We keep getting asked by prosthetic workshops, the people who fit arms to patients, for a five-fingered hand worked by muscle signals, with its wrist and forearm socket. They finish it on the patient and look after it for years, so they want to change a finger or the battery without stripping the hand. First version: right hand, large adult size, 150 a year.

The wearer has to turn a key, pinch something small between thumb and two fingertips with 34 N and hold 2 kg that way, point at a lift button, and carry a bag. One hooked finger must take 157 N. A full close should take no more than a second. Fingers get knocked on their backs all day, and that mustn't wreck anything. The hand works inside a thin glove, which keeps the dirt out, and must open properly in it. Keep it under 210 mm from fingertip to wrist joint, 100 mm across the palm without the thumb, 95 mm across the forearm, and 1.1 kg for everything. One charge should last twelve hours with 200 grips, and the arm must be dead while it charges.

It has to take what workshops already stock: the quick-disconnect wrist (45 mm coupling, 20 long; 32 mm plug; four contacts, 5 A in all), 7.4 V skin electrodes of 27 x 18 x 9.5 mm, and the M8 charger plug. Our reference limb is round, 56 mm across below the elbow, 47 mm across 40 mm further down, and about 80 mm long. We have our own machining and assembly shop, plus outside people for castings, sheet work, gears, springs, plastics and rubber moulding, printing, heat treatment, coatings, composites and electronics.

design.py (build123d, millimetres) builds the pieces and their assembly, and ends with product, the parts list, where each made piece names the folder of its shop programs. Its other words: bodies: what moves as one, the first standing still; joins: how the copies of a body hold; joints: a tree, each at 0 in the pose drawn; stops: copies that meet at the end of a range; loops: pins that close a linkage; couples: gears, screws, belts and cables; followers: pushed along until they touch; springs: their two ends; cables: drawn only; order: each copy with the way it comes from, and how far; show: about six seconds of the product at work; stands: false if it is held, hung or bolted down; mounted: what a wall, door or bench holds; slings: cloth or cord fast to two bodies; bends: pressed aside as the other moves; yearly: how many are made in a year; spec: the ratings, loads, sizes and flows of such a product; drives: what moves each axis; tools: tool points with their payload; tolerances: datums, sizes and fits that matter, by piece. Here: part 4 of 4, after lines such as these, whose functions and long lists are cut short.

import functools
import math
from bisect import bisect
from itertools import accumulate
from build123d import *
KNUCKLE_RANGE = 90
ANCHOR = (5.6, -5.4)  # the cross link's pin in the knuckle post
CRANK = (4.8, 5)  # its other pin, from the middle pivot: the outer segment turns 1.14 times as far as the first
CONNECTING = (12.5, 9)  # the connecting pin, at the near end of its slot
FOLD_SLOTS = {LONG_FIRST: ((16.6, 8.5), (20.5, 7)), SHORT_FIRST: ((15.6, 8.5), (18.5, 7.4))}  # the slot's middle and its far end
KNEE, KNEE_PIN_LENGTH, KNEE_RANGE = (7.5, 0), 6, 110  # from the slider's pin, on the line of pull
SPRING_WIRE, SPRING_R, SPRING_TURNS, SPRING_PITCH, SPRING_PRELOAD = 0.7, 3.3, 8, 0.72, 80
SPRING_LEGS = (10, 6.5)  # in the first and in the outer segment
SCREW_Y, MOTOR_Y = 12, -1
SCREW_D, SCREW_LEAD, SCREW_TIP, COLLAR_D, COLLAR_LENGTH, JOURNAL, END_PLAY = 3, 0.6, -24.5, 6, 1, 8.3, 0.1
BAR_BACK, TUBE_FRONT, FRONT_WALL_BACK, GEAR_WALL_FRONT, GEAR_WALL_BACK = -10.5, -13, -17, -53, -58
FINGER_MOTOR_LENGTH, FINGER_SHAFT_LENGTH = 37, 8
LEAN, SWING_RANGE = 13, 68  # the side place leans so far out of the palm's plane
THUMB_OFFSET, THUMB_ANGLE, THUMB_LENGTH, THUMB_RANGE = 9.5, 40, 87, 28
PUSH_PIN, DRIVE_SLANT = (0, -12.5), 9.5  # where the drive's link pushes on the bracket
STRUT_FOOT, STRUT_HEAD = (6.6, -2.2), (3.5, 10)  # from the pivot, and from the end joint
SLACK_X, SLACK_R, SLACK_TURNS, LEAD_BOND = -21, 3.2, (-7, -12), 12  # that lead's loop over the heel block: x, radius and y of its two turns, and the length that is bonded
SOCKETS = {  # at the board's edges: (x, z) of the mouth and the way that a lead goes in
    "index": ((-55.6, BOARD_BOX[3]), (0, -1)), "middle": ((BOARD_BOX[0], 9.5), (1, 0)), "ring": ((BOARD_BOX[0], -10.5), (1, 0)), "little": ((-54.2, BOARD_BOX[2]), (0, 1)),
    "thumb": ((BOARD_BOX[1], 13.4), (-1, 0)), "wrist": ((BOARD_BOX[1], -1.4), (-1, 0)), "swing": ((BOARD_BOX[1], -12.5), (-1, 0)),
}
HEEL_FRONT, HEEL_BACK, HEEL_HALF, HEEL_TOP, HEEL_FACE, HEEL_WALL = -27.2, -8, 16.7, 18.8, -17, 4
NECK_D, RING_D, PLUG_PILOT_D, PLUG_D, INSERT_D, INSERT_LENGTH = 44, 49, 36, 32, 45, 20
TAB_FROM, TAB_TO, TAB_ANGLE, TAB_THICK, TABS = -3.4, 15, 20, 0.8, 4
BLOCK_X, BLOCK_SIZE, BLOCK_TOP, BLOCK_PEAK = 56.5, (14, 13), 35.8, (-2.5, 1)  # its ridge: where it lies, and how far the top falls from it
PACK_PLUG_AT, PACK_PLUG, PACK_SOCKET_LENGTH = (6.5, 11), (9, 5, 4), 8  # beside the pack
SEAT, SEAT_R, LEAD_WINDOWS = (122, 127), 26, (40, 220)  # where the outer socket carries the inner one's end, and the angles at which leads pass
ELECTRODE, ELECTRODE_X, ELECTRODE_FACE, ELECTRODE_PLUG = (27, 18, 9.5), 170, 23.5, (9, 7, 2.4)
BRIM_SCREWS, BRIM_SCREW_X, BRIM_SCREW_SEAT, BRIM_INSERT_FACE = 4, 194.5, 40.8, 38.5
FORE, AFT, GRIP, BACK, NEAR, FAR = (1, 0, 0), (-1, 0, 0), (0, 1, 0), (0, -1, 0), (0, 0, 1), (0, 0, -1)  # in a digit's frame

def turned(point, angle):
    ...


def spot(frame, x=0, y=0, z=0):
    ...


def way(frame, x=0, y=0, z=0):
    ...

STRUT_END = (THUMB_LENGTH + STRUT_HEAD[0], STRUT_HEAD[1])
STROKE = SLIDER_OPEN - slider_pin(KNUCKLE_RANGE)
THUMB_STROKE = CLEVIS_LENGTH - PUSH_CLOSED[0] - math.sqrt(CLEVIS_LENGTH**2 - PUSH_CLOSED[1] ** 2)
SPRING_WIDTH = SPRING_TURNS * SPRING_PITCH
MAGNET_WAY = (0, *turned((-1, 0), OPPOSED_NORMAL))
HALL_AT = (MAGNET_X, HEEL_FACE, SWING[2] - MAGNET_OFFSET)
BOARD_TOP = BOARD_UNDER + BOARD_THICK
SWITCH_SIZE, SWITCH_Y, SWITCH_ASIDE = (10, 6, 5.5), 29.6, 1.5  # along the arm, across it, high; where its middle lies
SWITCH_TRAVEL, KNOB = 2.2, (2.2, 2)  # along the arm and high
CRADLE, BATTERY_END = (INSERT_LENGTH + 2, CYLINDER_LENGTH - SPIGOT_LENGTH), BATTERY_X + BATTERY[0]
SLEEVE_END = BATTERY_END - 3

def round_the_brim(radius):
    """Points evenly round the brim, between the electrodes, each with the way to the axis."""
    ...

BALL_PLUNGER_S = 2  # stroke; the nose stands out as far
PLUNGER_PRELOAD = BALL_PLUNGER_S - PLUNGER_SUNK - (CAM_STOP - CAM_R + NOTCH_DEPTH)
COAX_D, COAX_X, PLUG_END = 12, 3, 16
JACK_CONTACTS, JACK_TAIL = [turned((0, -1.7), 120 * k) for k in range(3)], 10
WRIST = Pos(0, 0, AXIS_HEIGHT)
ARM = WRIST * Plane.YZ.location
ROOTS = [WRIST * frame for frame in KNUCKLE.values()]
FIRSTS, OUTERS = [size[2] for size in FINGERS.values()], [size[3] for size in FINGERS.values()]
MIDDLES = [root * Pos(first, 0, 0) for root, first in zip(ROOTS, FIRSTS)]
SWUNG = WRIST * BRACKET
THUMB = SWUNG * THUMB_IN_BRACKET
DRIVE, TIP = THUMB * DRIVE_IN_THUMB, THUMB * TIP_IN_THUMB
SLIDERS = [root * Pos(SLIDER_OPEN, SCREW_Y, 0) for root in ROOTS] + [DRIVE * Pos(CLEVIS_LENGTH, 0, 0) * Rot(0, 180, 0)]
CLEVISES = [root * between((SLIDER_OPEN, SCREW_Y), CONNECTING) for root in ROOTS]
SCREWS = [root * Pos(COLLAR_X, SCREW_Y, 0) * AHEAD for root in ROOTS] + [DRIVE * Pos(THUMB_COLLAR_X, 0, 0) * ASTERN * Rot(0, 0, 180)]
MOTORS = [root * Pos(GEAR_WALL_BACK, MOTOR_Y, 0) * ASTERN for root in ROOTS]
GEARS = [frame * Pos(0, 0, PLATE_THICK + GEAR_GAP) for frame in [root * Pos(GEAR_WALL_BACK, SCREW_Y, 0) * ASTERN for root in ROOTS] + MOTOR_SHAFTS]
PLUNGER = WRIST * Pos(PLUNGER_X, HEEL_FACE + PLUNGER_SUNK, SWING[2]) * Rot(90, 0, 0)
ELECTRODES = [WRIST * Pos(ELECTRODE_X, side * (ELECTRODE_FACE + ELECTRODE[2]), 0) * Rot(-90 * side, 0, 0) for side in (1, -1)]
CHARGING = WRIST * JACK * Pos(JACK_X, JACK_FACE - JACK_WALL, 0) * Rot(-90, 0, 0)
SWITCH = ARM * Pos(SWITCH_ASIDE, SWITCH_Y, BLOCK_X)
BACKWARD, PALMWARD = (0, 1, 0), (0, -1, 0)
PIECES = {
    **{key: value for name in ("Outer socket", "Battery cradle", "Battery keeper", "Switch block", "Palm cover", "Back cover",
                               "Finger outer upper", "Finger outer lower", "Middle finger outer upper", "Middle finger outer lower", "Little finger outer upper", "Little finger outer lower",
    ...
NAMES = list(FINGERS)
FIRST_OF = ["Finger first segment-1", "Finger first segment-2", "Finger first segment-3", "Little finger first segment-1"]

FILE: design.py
OUTER_OF = [(f"{kind} outer upper-{n}", f"{kind} outer lower-{n}") for kind, n in (("Finger", 1), ("Middle finger", 1), ("Finger", 2), ("Little finger", 1))]
LINK_OF = ["Cross link-1", "Cross link-2", "Cross link-3", "Short cross link-1"]
SLIDER_OF = ["Slider-1", "Slider-2", "Slider-3", "Slider-4", "Thumb slider-1"]


def copies(piece, count, group=1):
    """The names of a piece's copies in one of its groups of count."""
    return [f"{piece}-{count * (group - 1) + k + 1}" for k in range(count)]


def hinge(name, on, moves, frame, at=(0, 0), axis=(0, 0, 1), **words):
    return {"name": name, "type": "hinge", "on": on, "moves": moves, "at": spot(frame, *at), "axis": way(frame, *axis), **words}


def loop(first, second, frame, at):
    return {"between": [first, second], "at": spot(frame, *at), "axis": way(frame, z=1)}


def put(names, frame=Location(), side=(0, 0, 1), travel=20, **words):
    return {"put": names if isinstance(names, list) else [names], "from": way(frame, *side), "travel": travel, **words}


def group(name, base, *steps):
    return {"group": name, "steps": [{"put": base if isinstance(base, list) else [base]}, *steps]}


def bush_steps(n, frame):
    return [put(bush, frame, side, 8) for bush, side in zip(copies("Pivot bush", 2, n), (NEAR, FAR))]


def link_steps(n, link):
    return [put(link, SLIDERS[n - 1], FORE, 12), put(f"Slider pin-{n}", SLIDERS[n - 1], NEAR, 10)]


def axle_steps(n, frame):
    return [put(f"Pivot axle-{n}", frame, NEAR, 20), *[put(screw, frame, side, 8) for screw, side in zip(copies("Axle screw", 2, n), (NEAR, FAR))]]


def finger_steps(n):
    name, root, first, (upper, lower) = NAMES[n - 1], ROOTS[n - 1], FIRST_OF[n - 1], OUTER_OF[n - 1]
    to_the_slots_end = way(root, *(Vector(CONNECTING) - Vector(FOLD_SLOTS[FIRSTS[n - 1]][1])))
    detents = copies("Detent spring", 2, n)
    return [
        group(f"{name} slider", f"Slider-{n}", put(f"Drive nut-{n}", root, FORE, 35)),
        group(f"{name} drive", f"Guide tube-{n}", put(f"@{name} slider", root, AFT, 65), put(f"Key pin-{n}", root, BACK, 8), *link_steps(n, f"Folding link-{n}"), put(f"Bearing cup-{n}", root, AFT, 12),
              put([f"Thrust bearing outer-{n}", f"Thrust bearing inner-{n}"], root, AFT, 12), put(f"Lead screw-{n}", root, AFT, 36)),
        put(f"@{name} drive", root, AFT, 110),
        put(f"Tube dowel-{n}", root, BACK, 22),
        group(f"{name} motor", f"Motor plate-{n}", put(f"Screw bush-{n}", root, FORE, 8), put([f"Finger motor-{n}", f"Finger motor shaft-{n}"], root, FORE, 14), put(copies("Motor screw", 2, n), root, AFT, 10)),
        put(f"@{name} motor", root, AFT, 70),
        put(copies("Plate screw", 2, n), root, AFT, 10),
        *[step for k in (n, n + 4) for step in (put(f"Spur gear-{k}", root, AFT, 12), put(f"Set screw-{k}", GEARS[k - 1], GRIP, 5))],
        group(f"{name} post", f"Knuckle post-{n}", *bush_steps(n, root), put(f"Post dowel-{n}", root, AFT, 8)),
        group(f"{name} outer", lower, put(f"Pivot sleeve-{n}", root, NEAR, 12), put(f"Finger spring-{n}", root, NEAR, 12), put(f"Crank pin-{n}", root, NEAR, 12), put(LINK_OF[n - 1], root, NEAR, 12),
              put(upper, root, NEAR, 14), put(copies("Shell screw", 3, n), root, NEAR, 14), put(f"Finger pad-{n}", root, GRIP, 12)),
        group(f"{name} finger", first, put(detents, root, AFT, 32), put(f"Clevis link-{n}", root, GRIP, 12),
              put(f"Connecting pin-{n}", root, NEAR, 18, aside=dict.fromkeys([first, *detents], to_the_slots_end)), put(f"@{name} outer", root, (1, 0.25, 0), 55),
              put(f"@{name} post", root, AFT, 20), put(f"Anchor pin-{n}", root, NEAR, 14, aside=dict.fromkeys([first, *detents], way(root, 0, 1.6))), *axle_steps(n, root), put(f"Middle pin-{n}", root, NEAR, 18)),
        put(f"@{name} finger", root, FORE, 20),
        {"put": [f"Post screw-{n}"], "path": [way(root, 11.8), way(root, 0, -10)]},
        put(f"Knee pin-{n}", root, NEAR, 12),
    ]


ORDER = [
    {"put": ["Palm chassis-1"]},
    *[step for n in (4, 3, 2, 1) for step in finger_steps(n)],
    # Switch, charging socket, coaxial plug, pack socket and the electrodes' leads are one harness. It is wired on the bench, laid into the cradle through the slits, and goes in with it.
    # The switch is drawn out through the cylinder's hole, end first, and takes its block outside; the wrist's coupling closes over the coaxial plug.
    group("switch", "Switch block-1", put(["Power switch-1", "Switch knob-1"], side=FAR, travel=12)),
    group("cradle", "Battery cradle-1", put("Pack socket-1", side=FORE, travel=12)),
    group("wrist", ["Wrist plug-1", "Wrist coupling-1"], put(["Coaxial socket-1", "Coaxial plug-1"], side=FORE, travel=35)),
    group("keeper", "Battery keeper-1", put("Keeper pad-1", side=AFT, travel=10)),
    group("inner socket", "Inner socket-1", put("Socket seal-1", side=FORE, travel=65), put("Valve housing-1", side=BACKWARD),
          *[put(f"{piece}-{k + 1}", frame, NEAR, 12) for piece in ("Electrode", "Electrode plug") for k, frame in enumerate(ELECTRODES)],
          *[put(f"Brim insert-{k + 1}", WRIST, -Vector(along), 8) for k, (_, along) in enumerate(round_the_brim(0))]),
    group("heel", "Heel block-1", put("Hall switch-1", side=PALMWARD), put(["Detent plunger-1", "Detent ball-1"], side=PALMWARD, travel=30)),

    group("forearm", "Wrist cylinder-1", put("@cradle", side=FORE, travel=70), put("@switch"), put("@wrist", side=AFT, travel=30),
          *[put(f"{piece}-{k + 1}", ARM, (*turned((1, 0), k * 360 / TABS), 0), 12) for piece in ("Coupling screw", "Wrist tab") for k in range(TABS)],
          put("Outer socket-1", side=FORE, travel=25), put("Charging socket-1", CHARGING, FAR, 14), put("Socket nut-1", CHARGING, NEAR, 10),
          put("Battery-1", side=FORE, travel=175), put("@keeper", side=FORE, travel=125), put(copies("Keeper screw", 2), side=FORE), put("Pack plug-1", side=FORE, travel=125),
          put("@inner socket", side=FORE, travel=95), *[put(f"Brim screw-{k + 1}", WRIST, -Vector(along), 10) for k, (_, along) in enumerate(round_the_brim(0))], put("Suction valve-1", side=BACKWARD),
          put("Wrist plate-1", side=AFT), put("@heel", side=AFT), put(copies("Wrist screw", 4), side=AFT, travel=32)),
    put("@forearm", side=FORE, travel=30),
    put(copies("Chassis screw", 4), side=BACKWARD),
    put("Palm cover-1", side=PALMWARD, travel=50),
    put(copies("Palm screw", 3), side=BACKWARD),
    group("thumb slider", "Thumb slider-1", put("Drive nut-5", DRIVE, FORE, 12), *link_steps(5, "Push link-1")),
    group("thumb motor", ["Thumb motor-1", "Thumb motor shaft-1"], put("Coupling-1", DRIVE, AFT, 10), put("Set screw-10", DRIVE, BACK, 6)),
    group("thumb drive", "Thumb frame-1", put(["Thrust bearing outer-5", "Thrust bearing inner-5"], DRIVE, AFT, 40), put("Thumb lead screw-1", DRIVE, AFT, 45), put("Guide bush-1", DRIVE, AFT, 35),
          put("@thumb slider", DRIVE, AFT, 35), put("Thumb key pin-1", DRIVE, BACK, 8), put("@thumb motor", DRIVE, FORE, 25), put("Set screw-9", DRIVE, BACK, 8), put("Pinch screw-1", DRIVE, NEAR, 14)),
    group("thumb tip", "Thumb tip far-1", put("Thumb tip near-1", TIP, NEAR, 12), put(["Shell screw-13", "Shell screw-14"], TIP, NEAR, 14), put("Thumb pad-1", TIP, GRIP, 14)),
    group("thumb", "Swing bracket-1", *bush_steps(5, THUMB), put("Swing magnet-1", SWUNG, tuple(-c for c in MAGNET_WAY), 5), put("Thumb strut-1", SWUNG, GRIP, 15), put("Thumb pin-1", THUMB, NEAR, 12),
          {"put": ["@thumb drive"], "path": [way(DRIVE, 6, -2), way(DRIVE, 14, -20)]}, put("Push pin-1", THUMB, NEAR, 14), *axle_steps(5, THUMB),
          put("Thumb shell far-1", THUMB, FAR), put("Thumb shell near-1", THUMB, NEAR), put(["Frame screw-1", "Shell screw-15"], THUMB, NEAR), put("Frame screw-2", THUMB, FAR),
          put("@thumb tip", THUMB, FORE), put("Thumb pin-2", THUMB, NEAR, 14), *axle_steps(6, TIP)),
    put("@thumb", side=PALMWARD, travel=30),
    put("Swing shaft-1", side=AFT, travel=22),
    put("Thumb gaiter-1", THUMB, FORE, 140),
    put("Control board-1", side=BACKWARD),
    put(copies("Board screw", 2), side=BACKWARD),
    put("Back cover-1", side=BACKWARD, travel=30),
    put(copies("Cover screw", 2), side=BACKWARD),
    put("Button pad-1", side=BACKWARD),
]

BODIES = {
    "forearm": ["Outer socket-1"],
    "switch knob": ["Switch knob-1"],
    "palm": ["Palm chassis-1", "Heel block-1", "Wrist plate-1", "Wrist plug-1", "Coaxial socket-1", "Palm cover-1", "Back cover-1", "Button pad-1", "Control board-1", "Thumb gaiter-1", "Swing shaft-1", "Detent plunger-1", "Hall switch-1",
             *[name for piece, count in (("Wrist screw", 4), ("Chassis screw", 4), ("Palm screw", 3), ("Board screw", 2), ("Cover screw", 2), ("Knuckle post", 4), ("Post screw", 4), ("Post dowel", 4), ("Pivot bush", 8), ("Anchor pin", 4),
                                         ("Guide tube", 4), ("Tube dowel", 4), ("Key pin", 4), ("Bearing cup", 4), ("Screw bush", 4), ("Thrust bearing outer", 4), ("Finger motor", 4), ("Motor plate", 4), ("Motor screw", 8), ("Plate screw", 8)) for name in copies(piece, count)]],
    "detent ball": ["Detent ball-1"],
    "thumb bracket": ["Swing bracket-1", "Swing magnet-1", *copies("Pivot bush", 2, 5), "Thumb pin-1"],
    "thumb body": ["Thumb frame-1", "Guide bush-1", "Thumb key pin-1", "Thrust bearing outer-5", "Thumb motor-1", "Pinch screw-1", "Thumb shell near-1", "Thumb shell far-1", "Shell screw-15", *copies("Frame screw", 2),
                   "Pivot axle-5", "Pivot axle-6", *copies("Axle screw", 4, 3)],
    "thumb tip": ["Thumb tip near-1", "Thumb tip far-1", "Thumb pad-1", "Shell screw-13", "Shell screw-14"],
    "thumb strut": ["Thumb strut-1", "Thumb pin-2"],
    "thumb slider": ["Thumb slider-1", "Drive nut-5", "Slider pin-5"],
    "thumb link": ["Push link-1", "Push pin-1"],
    "thumb screw": ["Thumb lead screw-1", "Thrust bearing inner-5", "Coupling-1", *copies("Set screw", 2, 5), "Thumb motor shaft-1"],
}
JOINTS = [
    hinge("wrist", "forearm", "palm", ARM, holds_by=["Wrist plug-1", "Wrist coupling-1"]),
    {"name": "power switch", "type": "slide", "on": "forearm", "moves": "switch knob", "at": spot(SWITCH), "axis": FORE, "range": [0, SWITCH_TRAVEL], "holds_by": ["Switch knob-1", "Power switch-1"]},
    hinge("thumb swing", "palm", "thumb bracket", SWUNG, axis=FORE, range=[0, SWING_RANGE], holds_by=["Detent ball-1", "Swing bracket-1"]),
    {"name": "detent", "type": "slide", "on": "palm", "moves": "detent ball", "at": spot(PLUNGER), "axis": BACKWARD, "range": [-PLUNGER_PRELOAD, BALL_PLUNGER_S - PLUNGER_PRELOAD]},
    hinge("thumb flexion", "thumb bracket", "thumb body", THUMB, range=[0, THUMB_RANGE], after={"thumb swing": SWING_RANGE}),  # in the side place it ends at about 22, on the index finger or the palm's edge
    hinge("thumb end joint", "thumb body", "thumb tip", TIP),
    hinge("thumb strut", "thumb bracket", "thumb strut", THUMB, STRUT_FOOT),
    {"name": "thumb slider", "type": "slide", "on": "thumb body", "moves": "thumb slider", "at": spot(SLIDERS[4]), "axis": way(DRIVE, -1), "range": [0, THUMB_STROKE]},
    hinge("thumb link", "thumb slider", "thumb link", SLIDERS[4]),
    hinge("thumb screw", "thumb body", "thumb screw", SCREWS[4]),
]
LOOPS = [loop("thumb strut", "thumb tip", THUMB, STRUT_END), loop("thumb link", "thumb bracket", THUMB, PUSH_PIN)]
COUPLES = [{"follows": "thumb screw", "drive": "thumb slider", "ratio": -360 / SCREW_LEAD, "between": ["Thumb lead screw-1", "Drive nut-5"]}]
DRIVES = [{"joint": "thumb flexion", "by": ["Thumb motor-1", "Thumb motor shaft-1"], "rated": 2, "peak": 3, "speed": 37, "brake": True}]
STOPS = [{"joint": "thumb swing", "at": at, "between": ["Swing bracket-1", "Heel block-1"]} for at in (0, SWING_RANGE)]
SPRINGS = []
FOLLOWERS = [{"joint": "detent", "between": ["Detent ball-1", "Swing bracket-1"], "toward": -1}]
JOINS = [
    *[[a, b, "glue"] for a, b in (("Outer socket-1", "Wrist cylinder-1"), ("Battery cradle-1", "Wrist cylinder-1"), ("Keeper pad-1", "Battery keeper-1"), ("Switch block-1", "Wrist cylinder-1"), ("Power switch-1", "Switch block-1"),
                                  ("Electrode-1", "Inner socket-1"), ("Electrode-2", "Inner socket-1"), ("Valve housing-1", "Inner socket-1"), ("Pack socket-1", "Battery cradle-1"), ("Thumb gaiter-1", "Palm cover-1"), ("Hall switch-1", "Heel block-1"),
                                  ("Swing magnet-1", "Swing bracket-1"), ("Thumb pad-1", "Thumb tip near-1"), ("Thumb pad-1", "Thumb tip far-1"))],
    ["Push pin-1", "Push link-1", "glue"],  # with retaining compound, as are the connecting pins
    ["Socket seal-1", "Inner socket-1", "snap"], ["Button pad-1", "Back cover-1", "snap"], ["Back cover-1", "Palm cover-1", "snap"], ["Thumb motor-1", "Thumb frame-1", "clamp"],
    ["Pack plug-1", "Pack socket-1", "press"], *[[f"Electrode plug-{n}", f"Electrode-{n}", "press"] for n in (1, 2)],  # by their friction locks
    *[[insert, "Inner socket-1", "press"] for insert in copies("Brim insert", BRIM_SCREWS)],  # knurled, and melted in
    ["Coaxial socket-1", "Wrist plug-1", "press"], ["Coaxial plug-1", "Wrist coupling-1", "press"],  # the wrist unit's own lock rings hold them
    *[[tab, "Wrist cylinder-1", "glue"] for tab in copies("Wrist tab", TABS)],
    *[[a, b, "press"] for a, b in (("Swing shaft-1", "Heel block-1"), ("Thumb key pin-1", "Thumb frame-1"), ("Thumb pin-1", "Swing bracket-1"), ("Thumb pin-2", "Thumb strut-1"),
                                   ("Pivot axle-5", "Thumb frame-1"), ("Pivot axle-6", "Thumb shell far-1"))],
]
for n, holder in enumerate([*copies("Knuckle post", 4), "Swing bracket-1"], 1):
    JOINS += [[bush, holder, "press"] for bush in copies("Pivot bush", 2, n)]
    JOINS += [[f"Drive nut-{n}", SLIDER_OF[n - 1], "press"], [f"Slider pin-{n}", SLIDER_OF[n - 1], "press"]]
for n, (name, root, middle, first, (upper, lower), link) in enumerate(zip(NAMES, ROOTS, MIDDLES, FIRST_OF, OUTER_OF, LINK_OF), 1):
    BODIES |= {
        f"{name} first": [first, f"Pivot axle-{n}", *copies("Axle screw", 2, n), f"Middle pin-{n}", f"Finger spring-{n}", *copies("Detent spring", 2, n)],
        f"{name} outer": [upper, lower, f"Pivot sleeve-{n}", f"Crank pin-{n}", f"Finger pad-{n}", *copies("Shell screw", 3, n)],
        f"{name} cross link": [link],
        f"{name} slider": [f"Slider-{n}", f"Drive nut-{n}", f"Slider pin-{n}"],
        f"{name} folding link": [f"Folding link-{n}"],
        f"{name} clevis": [f"Clevis link-{n}", f"Knee pin-{n}", f"Connecting pin-{n}"],
        f"{name} screw": [f"Lead screw-{n}", f"Thrust bearing inner-{n}", f"Spur gear-{n}", f"Set screw-{n}"],
        f"{name} motor": [f"Finger motor shaft-{n}", f"Spur gear-{n + 4}", f"Set screw-{n + 4}"],
    }
    JOINTS += [
        hinge(f"{name} knuckle", "palm", f"{name} first", root, range=[0, KNUCKLE_RANGE]),  # the drive's range: an empty hand's tips meet the gaiter at 78 and the palm at 83 to 86
        hinge(f"{name} middle joint", f"{name} first", f"{name} outer", middle),
        hinge(f"{name} cross link", "palm", f"{name} cross link", root, ANCHOR),
        {"name": f"{name} slider", "type": "slide", "on": "palm", "moves": f"{name} slider", "at": spot(SLIDERS[n - 1]), "axis": way(root, -1), "range": [0, STROKE]},
        hinge(f"{name} folding link", f"{name} slider", f"{name} folding link", SLIDERS[n - 1]),
        hinge(f"{name} knee", f"{name} folding link", f"{name} clevis", CLEVISES[n - 1], KNEE, FAR, range=[0, KNEE_RANGE]),
        hinge(f"{name} screw", "palm", f"{name} screw", SCREWS[n - 1]),
        hinge(f"{name} motor", "palm", f"{name} motor", MOTORS[n - 1], axis=FAR),
    ]
    LOOPS += [loop(f"{name} cross link", f"{name} outer", middle, CRANK),
              loop(f"{name} clevis", f"{name} first", root, CONNECTING)]  # the detent springs keep the pin in the slot's near end, pulled or pushed; a knock on the finger's back runs it past them along the slot and then trips the knee
    COUPLES += [{"follows": f"{name} screw", "drive": f"{name} slider", "ratio": 360 / SCREW_LEAD, "between": [f"Lead screw-{n}", f"Drive nut-{n}"]},
                {"follows": f"{name} motor", "drive": f"{name} screw", "ratio": -1, "between": [f"Spur gear-{n + 4}", f"Spur gear-{n}"]}]
    DRIVES += [{"joint": f"{name} knuckle", "by": [f"Finger motor-{n}", f"Finger motor shaft-{n}"], "rated": 0.75, "peak": 2.4, "speed": 99, "brake": True}]
    SPRINGS += [{"copy": f"Finger spring-{n}", "from": [f"{name} first", spot(middle, -SPRING_LEGS[0], -SPRING_R, -SPRING_WIDTH / 2)], "to": [f"{name} outer", spot(middle, SPRING_LEGS[1], -SPRING_R, SPRING_WIDTH / 2)]}]
    STOPS += [{"joint": f"{name} knuckle", "at": 0, "between": [upper, first]}, {"joint": f"{name} knee", "at": 0, "between": [f"Folding link-{n}", f"Clevis link-{n}"]}]
    FOLLOWERS += [{"joint": f"{name} knee", "between": [f"Clevis link-{n}", f"Folding link-{n}"], "toward": -1}]  # the finger's spring pulls the knee straight
    JOINS += [[a, b, "glue"] for a, b in ((f"Finger pad-{n}", upper), (f"Finger pad-{n}", lower), (f"Connecting pin-{n}", f"Clevis link-{n}"))]
    JOINS += [[spring, first, "glue"] for spring in copies("Detent spring", 2, n)]  # epoxy on the tang only; the nose runs in PTFE grease
    JOINS += [[a, b, "press"] for a, b in ((f"Post dowel-{n}", f"Knuckle post-{n}"), (f"Anchor pin-{n}", f"Knuckle post-{n}"), (f"Pivot axle-{n}", first), (f"Middle pin-{n}", first),
                                           (f"Knee pin-{n}", f"Clevis link-{n}"), (f"Tube dowel-{n}", "Palm chassis-1"), (f"Key pin-{n}", f"Guide tube-{n}"),
                                           (f"Screw bush-{n}", f"Motor plate-{n}"), (f"Pivot sleeve-{n}", upper), (f"Pivot sleeve-{n}", lower))]


def stop(on, at, heading, frame=WRIST):
    """A point of a cable, and the way that it runs there."""
    return [on, spot(frame, *at), way(frame, *Vector(heading).normalized())]


def plugged(socket, high=1.1, aside=0):
    (x, z), (dx, dz) = SOCKETS[socket]
    return stop("palm", (x, BOARD_TOP + high, z + aside), (dx, 0, dz))


def cable(d, colour, *through):
    return {"d": d, "finish": f"{colour} rubber", "through": list(through)}


def in_forearm(d, colour, *through):
    """Its points lie in the frame of the forearm's turned pieces, unless they name another."""
    return cable(d, colour, *[stop("forearm", at, heading, *(frame or [ARM])) for at, heading, *frame in through])


def about(radius, angle, z, turning, rising):
    """A point round the forearm's axis, from which a lead runs round it and along it."""
    return (*turned((radius, 0), angle), z), (*turned((0, turning), angle), rising)


def to_the_rings(angle):
    """A lead's last stretch, along the cylinder and in to a tag of the coaxial plug."""
    return [about(17, angle, 32, 0, -1), ((*turned((8, 0), angle), INSERT_LENGTH + 1.2), (*turned((-1, 0), angle), 0))]


def switch_tag(pole, throw, way):
    """A tag of the switch, and the place where its lead passes the cylinder's wall. throw: -1 on, 0 common, 1 off. way: 1 if the lead runs to the tag."""
    return [((SWITCH_ASIDE + pole, y, BLOCK_X + 2 * throw), (0, way, 0)) for y in (23, SWITCH_Y - SWITCH_SIZE[2] / 2)[::way]]


def pack_pole(k, z, way):
    return (PACK_PLUG_AT[0] + 2.5 * k, PACK_PLUG_AT[1], SLEEVE_END + z), (0, 0, way)


def to_the_jack(k):
    """Round the cradle's side, and up to a cup of the charging socket."""
    return [about(21.8, 0, 58.5 + 1.5 * k, -1, 0), about(18.5, -45 + 5 * k, 72, 0, 1), about(9, -45 + 10 * k, 93, 0, 1), ((*JACK_CONTACTS[k], -JACK_TAIL), NEAR, CHARGING)]


def electrode_lead(n, radius, end):
    """It lies in a loose turn before the inner socket, which can so be drawn out until the plugs are in reach."""
    start = LEAD_WINDOWS[n]
    turns = [start + (end - start) * k / 5 for k in range(1, 5)]
    return in_forearm(1.6, "grey", ((-ELECTRODE_PLUG[0] / 2, 0, 1.2), AFT, ELECTRODES[n]), about(34, start - 38, 156, 0.1, -1), about(27, start - 5, 141, 0.2, -1), about(22.8, start, SEAT[1], 0, -1), about(22.5, start, SEAT[0] - 1, 0.1, -1),
                      *[about(radius, angle, 113 - 1.5 * k, 1, -0.08) for k, angle in enumerate(turns)], about(18.5, end, 92, 0, -1), about(18.5, end, CRADLE[1] - 5, 0, -1), *to_the_rings(end))


def motor_lead(n, *via):
    """It leaves the encoder's end, inside the motor's outline, and so passes the motor's bore."""
    end = GEAR_WALL_BACK + FINGER_MOTOR_LENGTH
    return cable(0.8, "grey", *[stop("palm", at, heading, ROOTS[n]) for at, heading in (((end, MOTOR_Y - 2, 0), FORE), ((end + 3, MOTOR_Y - 5, 0), BACK))], *[stop("palm", *point) for point in via], plugged(NAMES[n]))


def thumb_slack():
    """Behind the gears the thumb's lead lies in a loose S, which the thumb draws out as it swings. From the foot of the S on, it is bonded to the heel block's top."""
    foot = HEEL_TOP + 0.5
    turn = lambda y, z, side: [stop("palm", (SLACK_X, y + side * out, z + up), (0, side * up, -out)) for up, out in (turned((SLACK_R, 0), angle) for angle in (0, 60, 120, 180))]
    upper, lower = SLACK_TURNS
    return [*turn(upper, foot + 3 * SLACK_R, 1), *turn(lower, foot + SLACK_R, -1), stop("palm", (SLACK_X, lower + LEAD_BOND, foot), BACKWARD)]


# Supply: 7.4 V from the 1.3 Ah pack (cut off by its own board at 6 A, and fused), through its keyed plug, both poles of the power switch and two rings of the coaxial plug to J1 of the control board; 5 A at the peak.
#   Off, the switch cuts all drives and both electrodes, and lays the pack on the charging socket, which is dead while the arm is on.
#   That socket takes only the keyed plug of the 8.4 V 0.65 A medical charger; its third contact is the pack's thermistor.
# Logic: 3.3 V, 60 mA, from regulator U7 on the board, for controller U1, the five encoders, the Hall switch and the beeper.
# Motors: index, middle, ring, little and thumb on bridges U2 to U6 (3.7 A) and sockets J2 to J6 (3 A). Running, a motor takes 0.9 A at most. A finger's stalls at 2.6 A, and the thumb's is held to 1.37 A, whatever the fingers draw.
#   Each bridge has a sense resistor of its own, which U1 reads. U1 sets the fingers' limit: 2.6 A for one, 1.8 A each for two, 0.9 A each for four, so that all five together stay within 5 A.
#   One flat lead of six cores to each motor: two for its winding, four for its encoder. The screws lock themselves, so there are no brakes.
# Sensors: the Hall switch of the thumb's swing on J7. The two electrodes take 7.4 V at the coaxial plug, and their signals cross its other two rings to J1.
CABLES = [
    motor_lead(0, ((-74.5, 17.5, 29), (0.4, 1, 0)), ((-62, 21, 28), (1, 0, -0.2))),
    motor_lead(1, ((-76, 17, 9.5), BACKWARD)),
    motor_lead(2, ((-74.8, 17.3, -10.7), BACKWARD)),
    motor_lead(3, ((-65, 16.5, -31.6), (0.2, 1, 0.15)), ((-58.5, 20.6, -25.5), (0.8, 0.1, 1))),
    cable(0.8, "grey", *[stop("thumb body", at, heading, DRIVE) for at, heading in (((78.5, 0, -5.7), (-1, 0, -0.6)), ((72, 0, -6.7), AFT), ((62, 0, -6.7), AFT), ((54, 0, -7.9), AFT), ((33, 0, -7.9), AFT))],
          *thumb_slack(), stop("palm", (-16.5, 16, 20.2), (0, 1, -0.2)), plugged("thumb")),
    cable(0.8, "grey", stop("palm", (HALL_AT[0], HALL_AT[1] + 6, HALL_AT[2]), BACKWARD), stop("palm", (-21, 3, 3), (0, 1, -0.6)), stop("palm", (-17.5, 16, -5), (0.1, 1, -0.3)), stop("palm", (-18, 20.8, -9.5), (-0.4, 0.2, -1)), plugged("swing", 1.4)),
    *[cable(d, colour, stop("palm", (COAX_X, 0, z), AFT), stop("palm", (-9.5, 0, z), AFT), stop("palm", (-16, 6.5, z), BACKWARD), stop("palm", (-16, 13, 1.2 * z - 0.5), BACKWARD), plugged("wrist", aside=pin))
      for d, colour, z, pin in ((1.2, "red", 1.6, 3), (1.2, "black", 0.3, 1), (0.8, "grey", -0.8, -1), (0.8, "grey", -1.7, -3))],
    *[in_forearm(d, colour, ((PACK_PLUG_AT[0] + 2.5 * k, 0, BATTERY_END), NEAR), ((PACK_PLUG_AT[0] + 2.5 * k, 5.5, BATTERY_END + 7), GRIP), pack_pole(k, PACK_PLUG[2], -1)) for d, colour, k in ((1.2, "red", -1), (1.2, "black", 0), (0.8, "white", 1))],
    *[lead for colour, pole in (("red", -1), ("black", 1)) for lead in (
        in_forearm(1.2, colour, pack_pole((pole - 1) / 2, -PACK_SOCKET_LENGTH, -1), ((2.5 + pole, 12, 62), FAR), *switch_tag(pole, 0, 1)),
        in_forearm(1.2, colour, *switch_tag(pole, -1, -1), about(17, 90 - 8 * pole, 48, 0, -1), *to_the_rings(90 - 12 * pole)),
        in_forearm(1, colour, *switch_tag(pole, 1, -1), ((8, 17 + pole, 59), (1, -0.3, 0)), *to_the_jack(pole)))],
    in_forearm(0.8, "white", pack_pole(1, -PACK_SOCKET_LENGTH, -1), ((15, 12, 60), (1, 0, -0.1)), *to_the_jack(0)),
    electrode_lead(0, 20, 220),
    electrode_lead(1, 23, 500),
]


def grip(index, middle, ring, little, thumb, seconds, **more):
    return {"move": {**{f"{name} knuckle": angle for name, angle in zip(NAMES, (index, middle, ring, little))}, "thumb flexion": thumb, **more}, "seconds": seconds}


SHOW = [
    grip(52, 73, 78, 78, 0, 0.9, wrist=-25),
    grip(52, 73, 78, 78, 20, 0.5),  # key grip
    grip(0, 0, 0, 0, 0, 0.9),
    grip(0, 0, 0, 0, 0, 0.8, **{"thumb swing": SWING_RANGE, "wrist": 15}),
    grip(30, 29.7, 78, 78, 17.5, 0.9),  # tripod grip
    grip(0, 0, 0, 0, 0, 0.8),
    grip(0, 73, 78, 78, 0, 0.9, **{"thumb swing": 0, "wrist": 0}),  # pointing
    grip(0, 0, 0, 0, 0, 0.9),
]

product = {
    "name": "Five-fingered myoelectric prosthetic hand with wrist and forearm socket",
    "yearly": 150,  # of this size and side
    "pieces": PIECES,
    "bodies": BODIES,
    "joins": JOINS,
    "joints": JOINTS,
    "loops": LOOPS,
    "couples": COUPLES,
    "followers": FOLLOWERS,
    "stops": STOPS,
    "springs": SPRINGS,
    "slings": [["Thumb gaiter-1", "palm", "thumb body"]],  # a bellows: its foot is bonded to the palm cover, and its cuff is hooked over the ridge of the thumb's shell and bonded there
    "bends": [["Thumb gaiter-1", other] for other in ("Thumb strut-1", "Swing bracket-1")],
    "drives": DRIVES,
    "tolerances": {"together": [*[[f"{kind} outer upper", f"{kind} outer lower"] for kind in ("Finger", "Middle finger", "Little finger")],  # the halves are reamed screwed together
                                *[[f"Thumb {kind} near", f"Thumb {kind} far"] for kind in ("tip", "shell")]]},
    "tools": [{"on": f"Finger pad-{k + 1}", "at": spot(MIDDLES[k], OUTERS[k] - 8, 11), "payload_kg": 1} for k in (0, 1)],
    "cables": CABLES,
    "order": ORDER,
    "show": SHOW,
    "stands": False,
    "mounted": ["Inner socket-1", "Outer socket-1"],  # on the wearer's limb
    "spec": {
        "grams": 870,
        "volts": 7.4,
        "watts": 15,
        "loads": [{"on": "Finger first segment-2", "newtons": 157, "way": way(ROOTS[1], 1)}, {"joint": "middle knuckle", "newton_metres": 7.6},  # the same load on a hooked finger
                  {"on": "Finger pad-1", "newtons": 17, "way": BACKWARD}, {"on": "Thumb pad-1", "newtons": 34, "way": way(TIP, y=-1)}],
    },
}
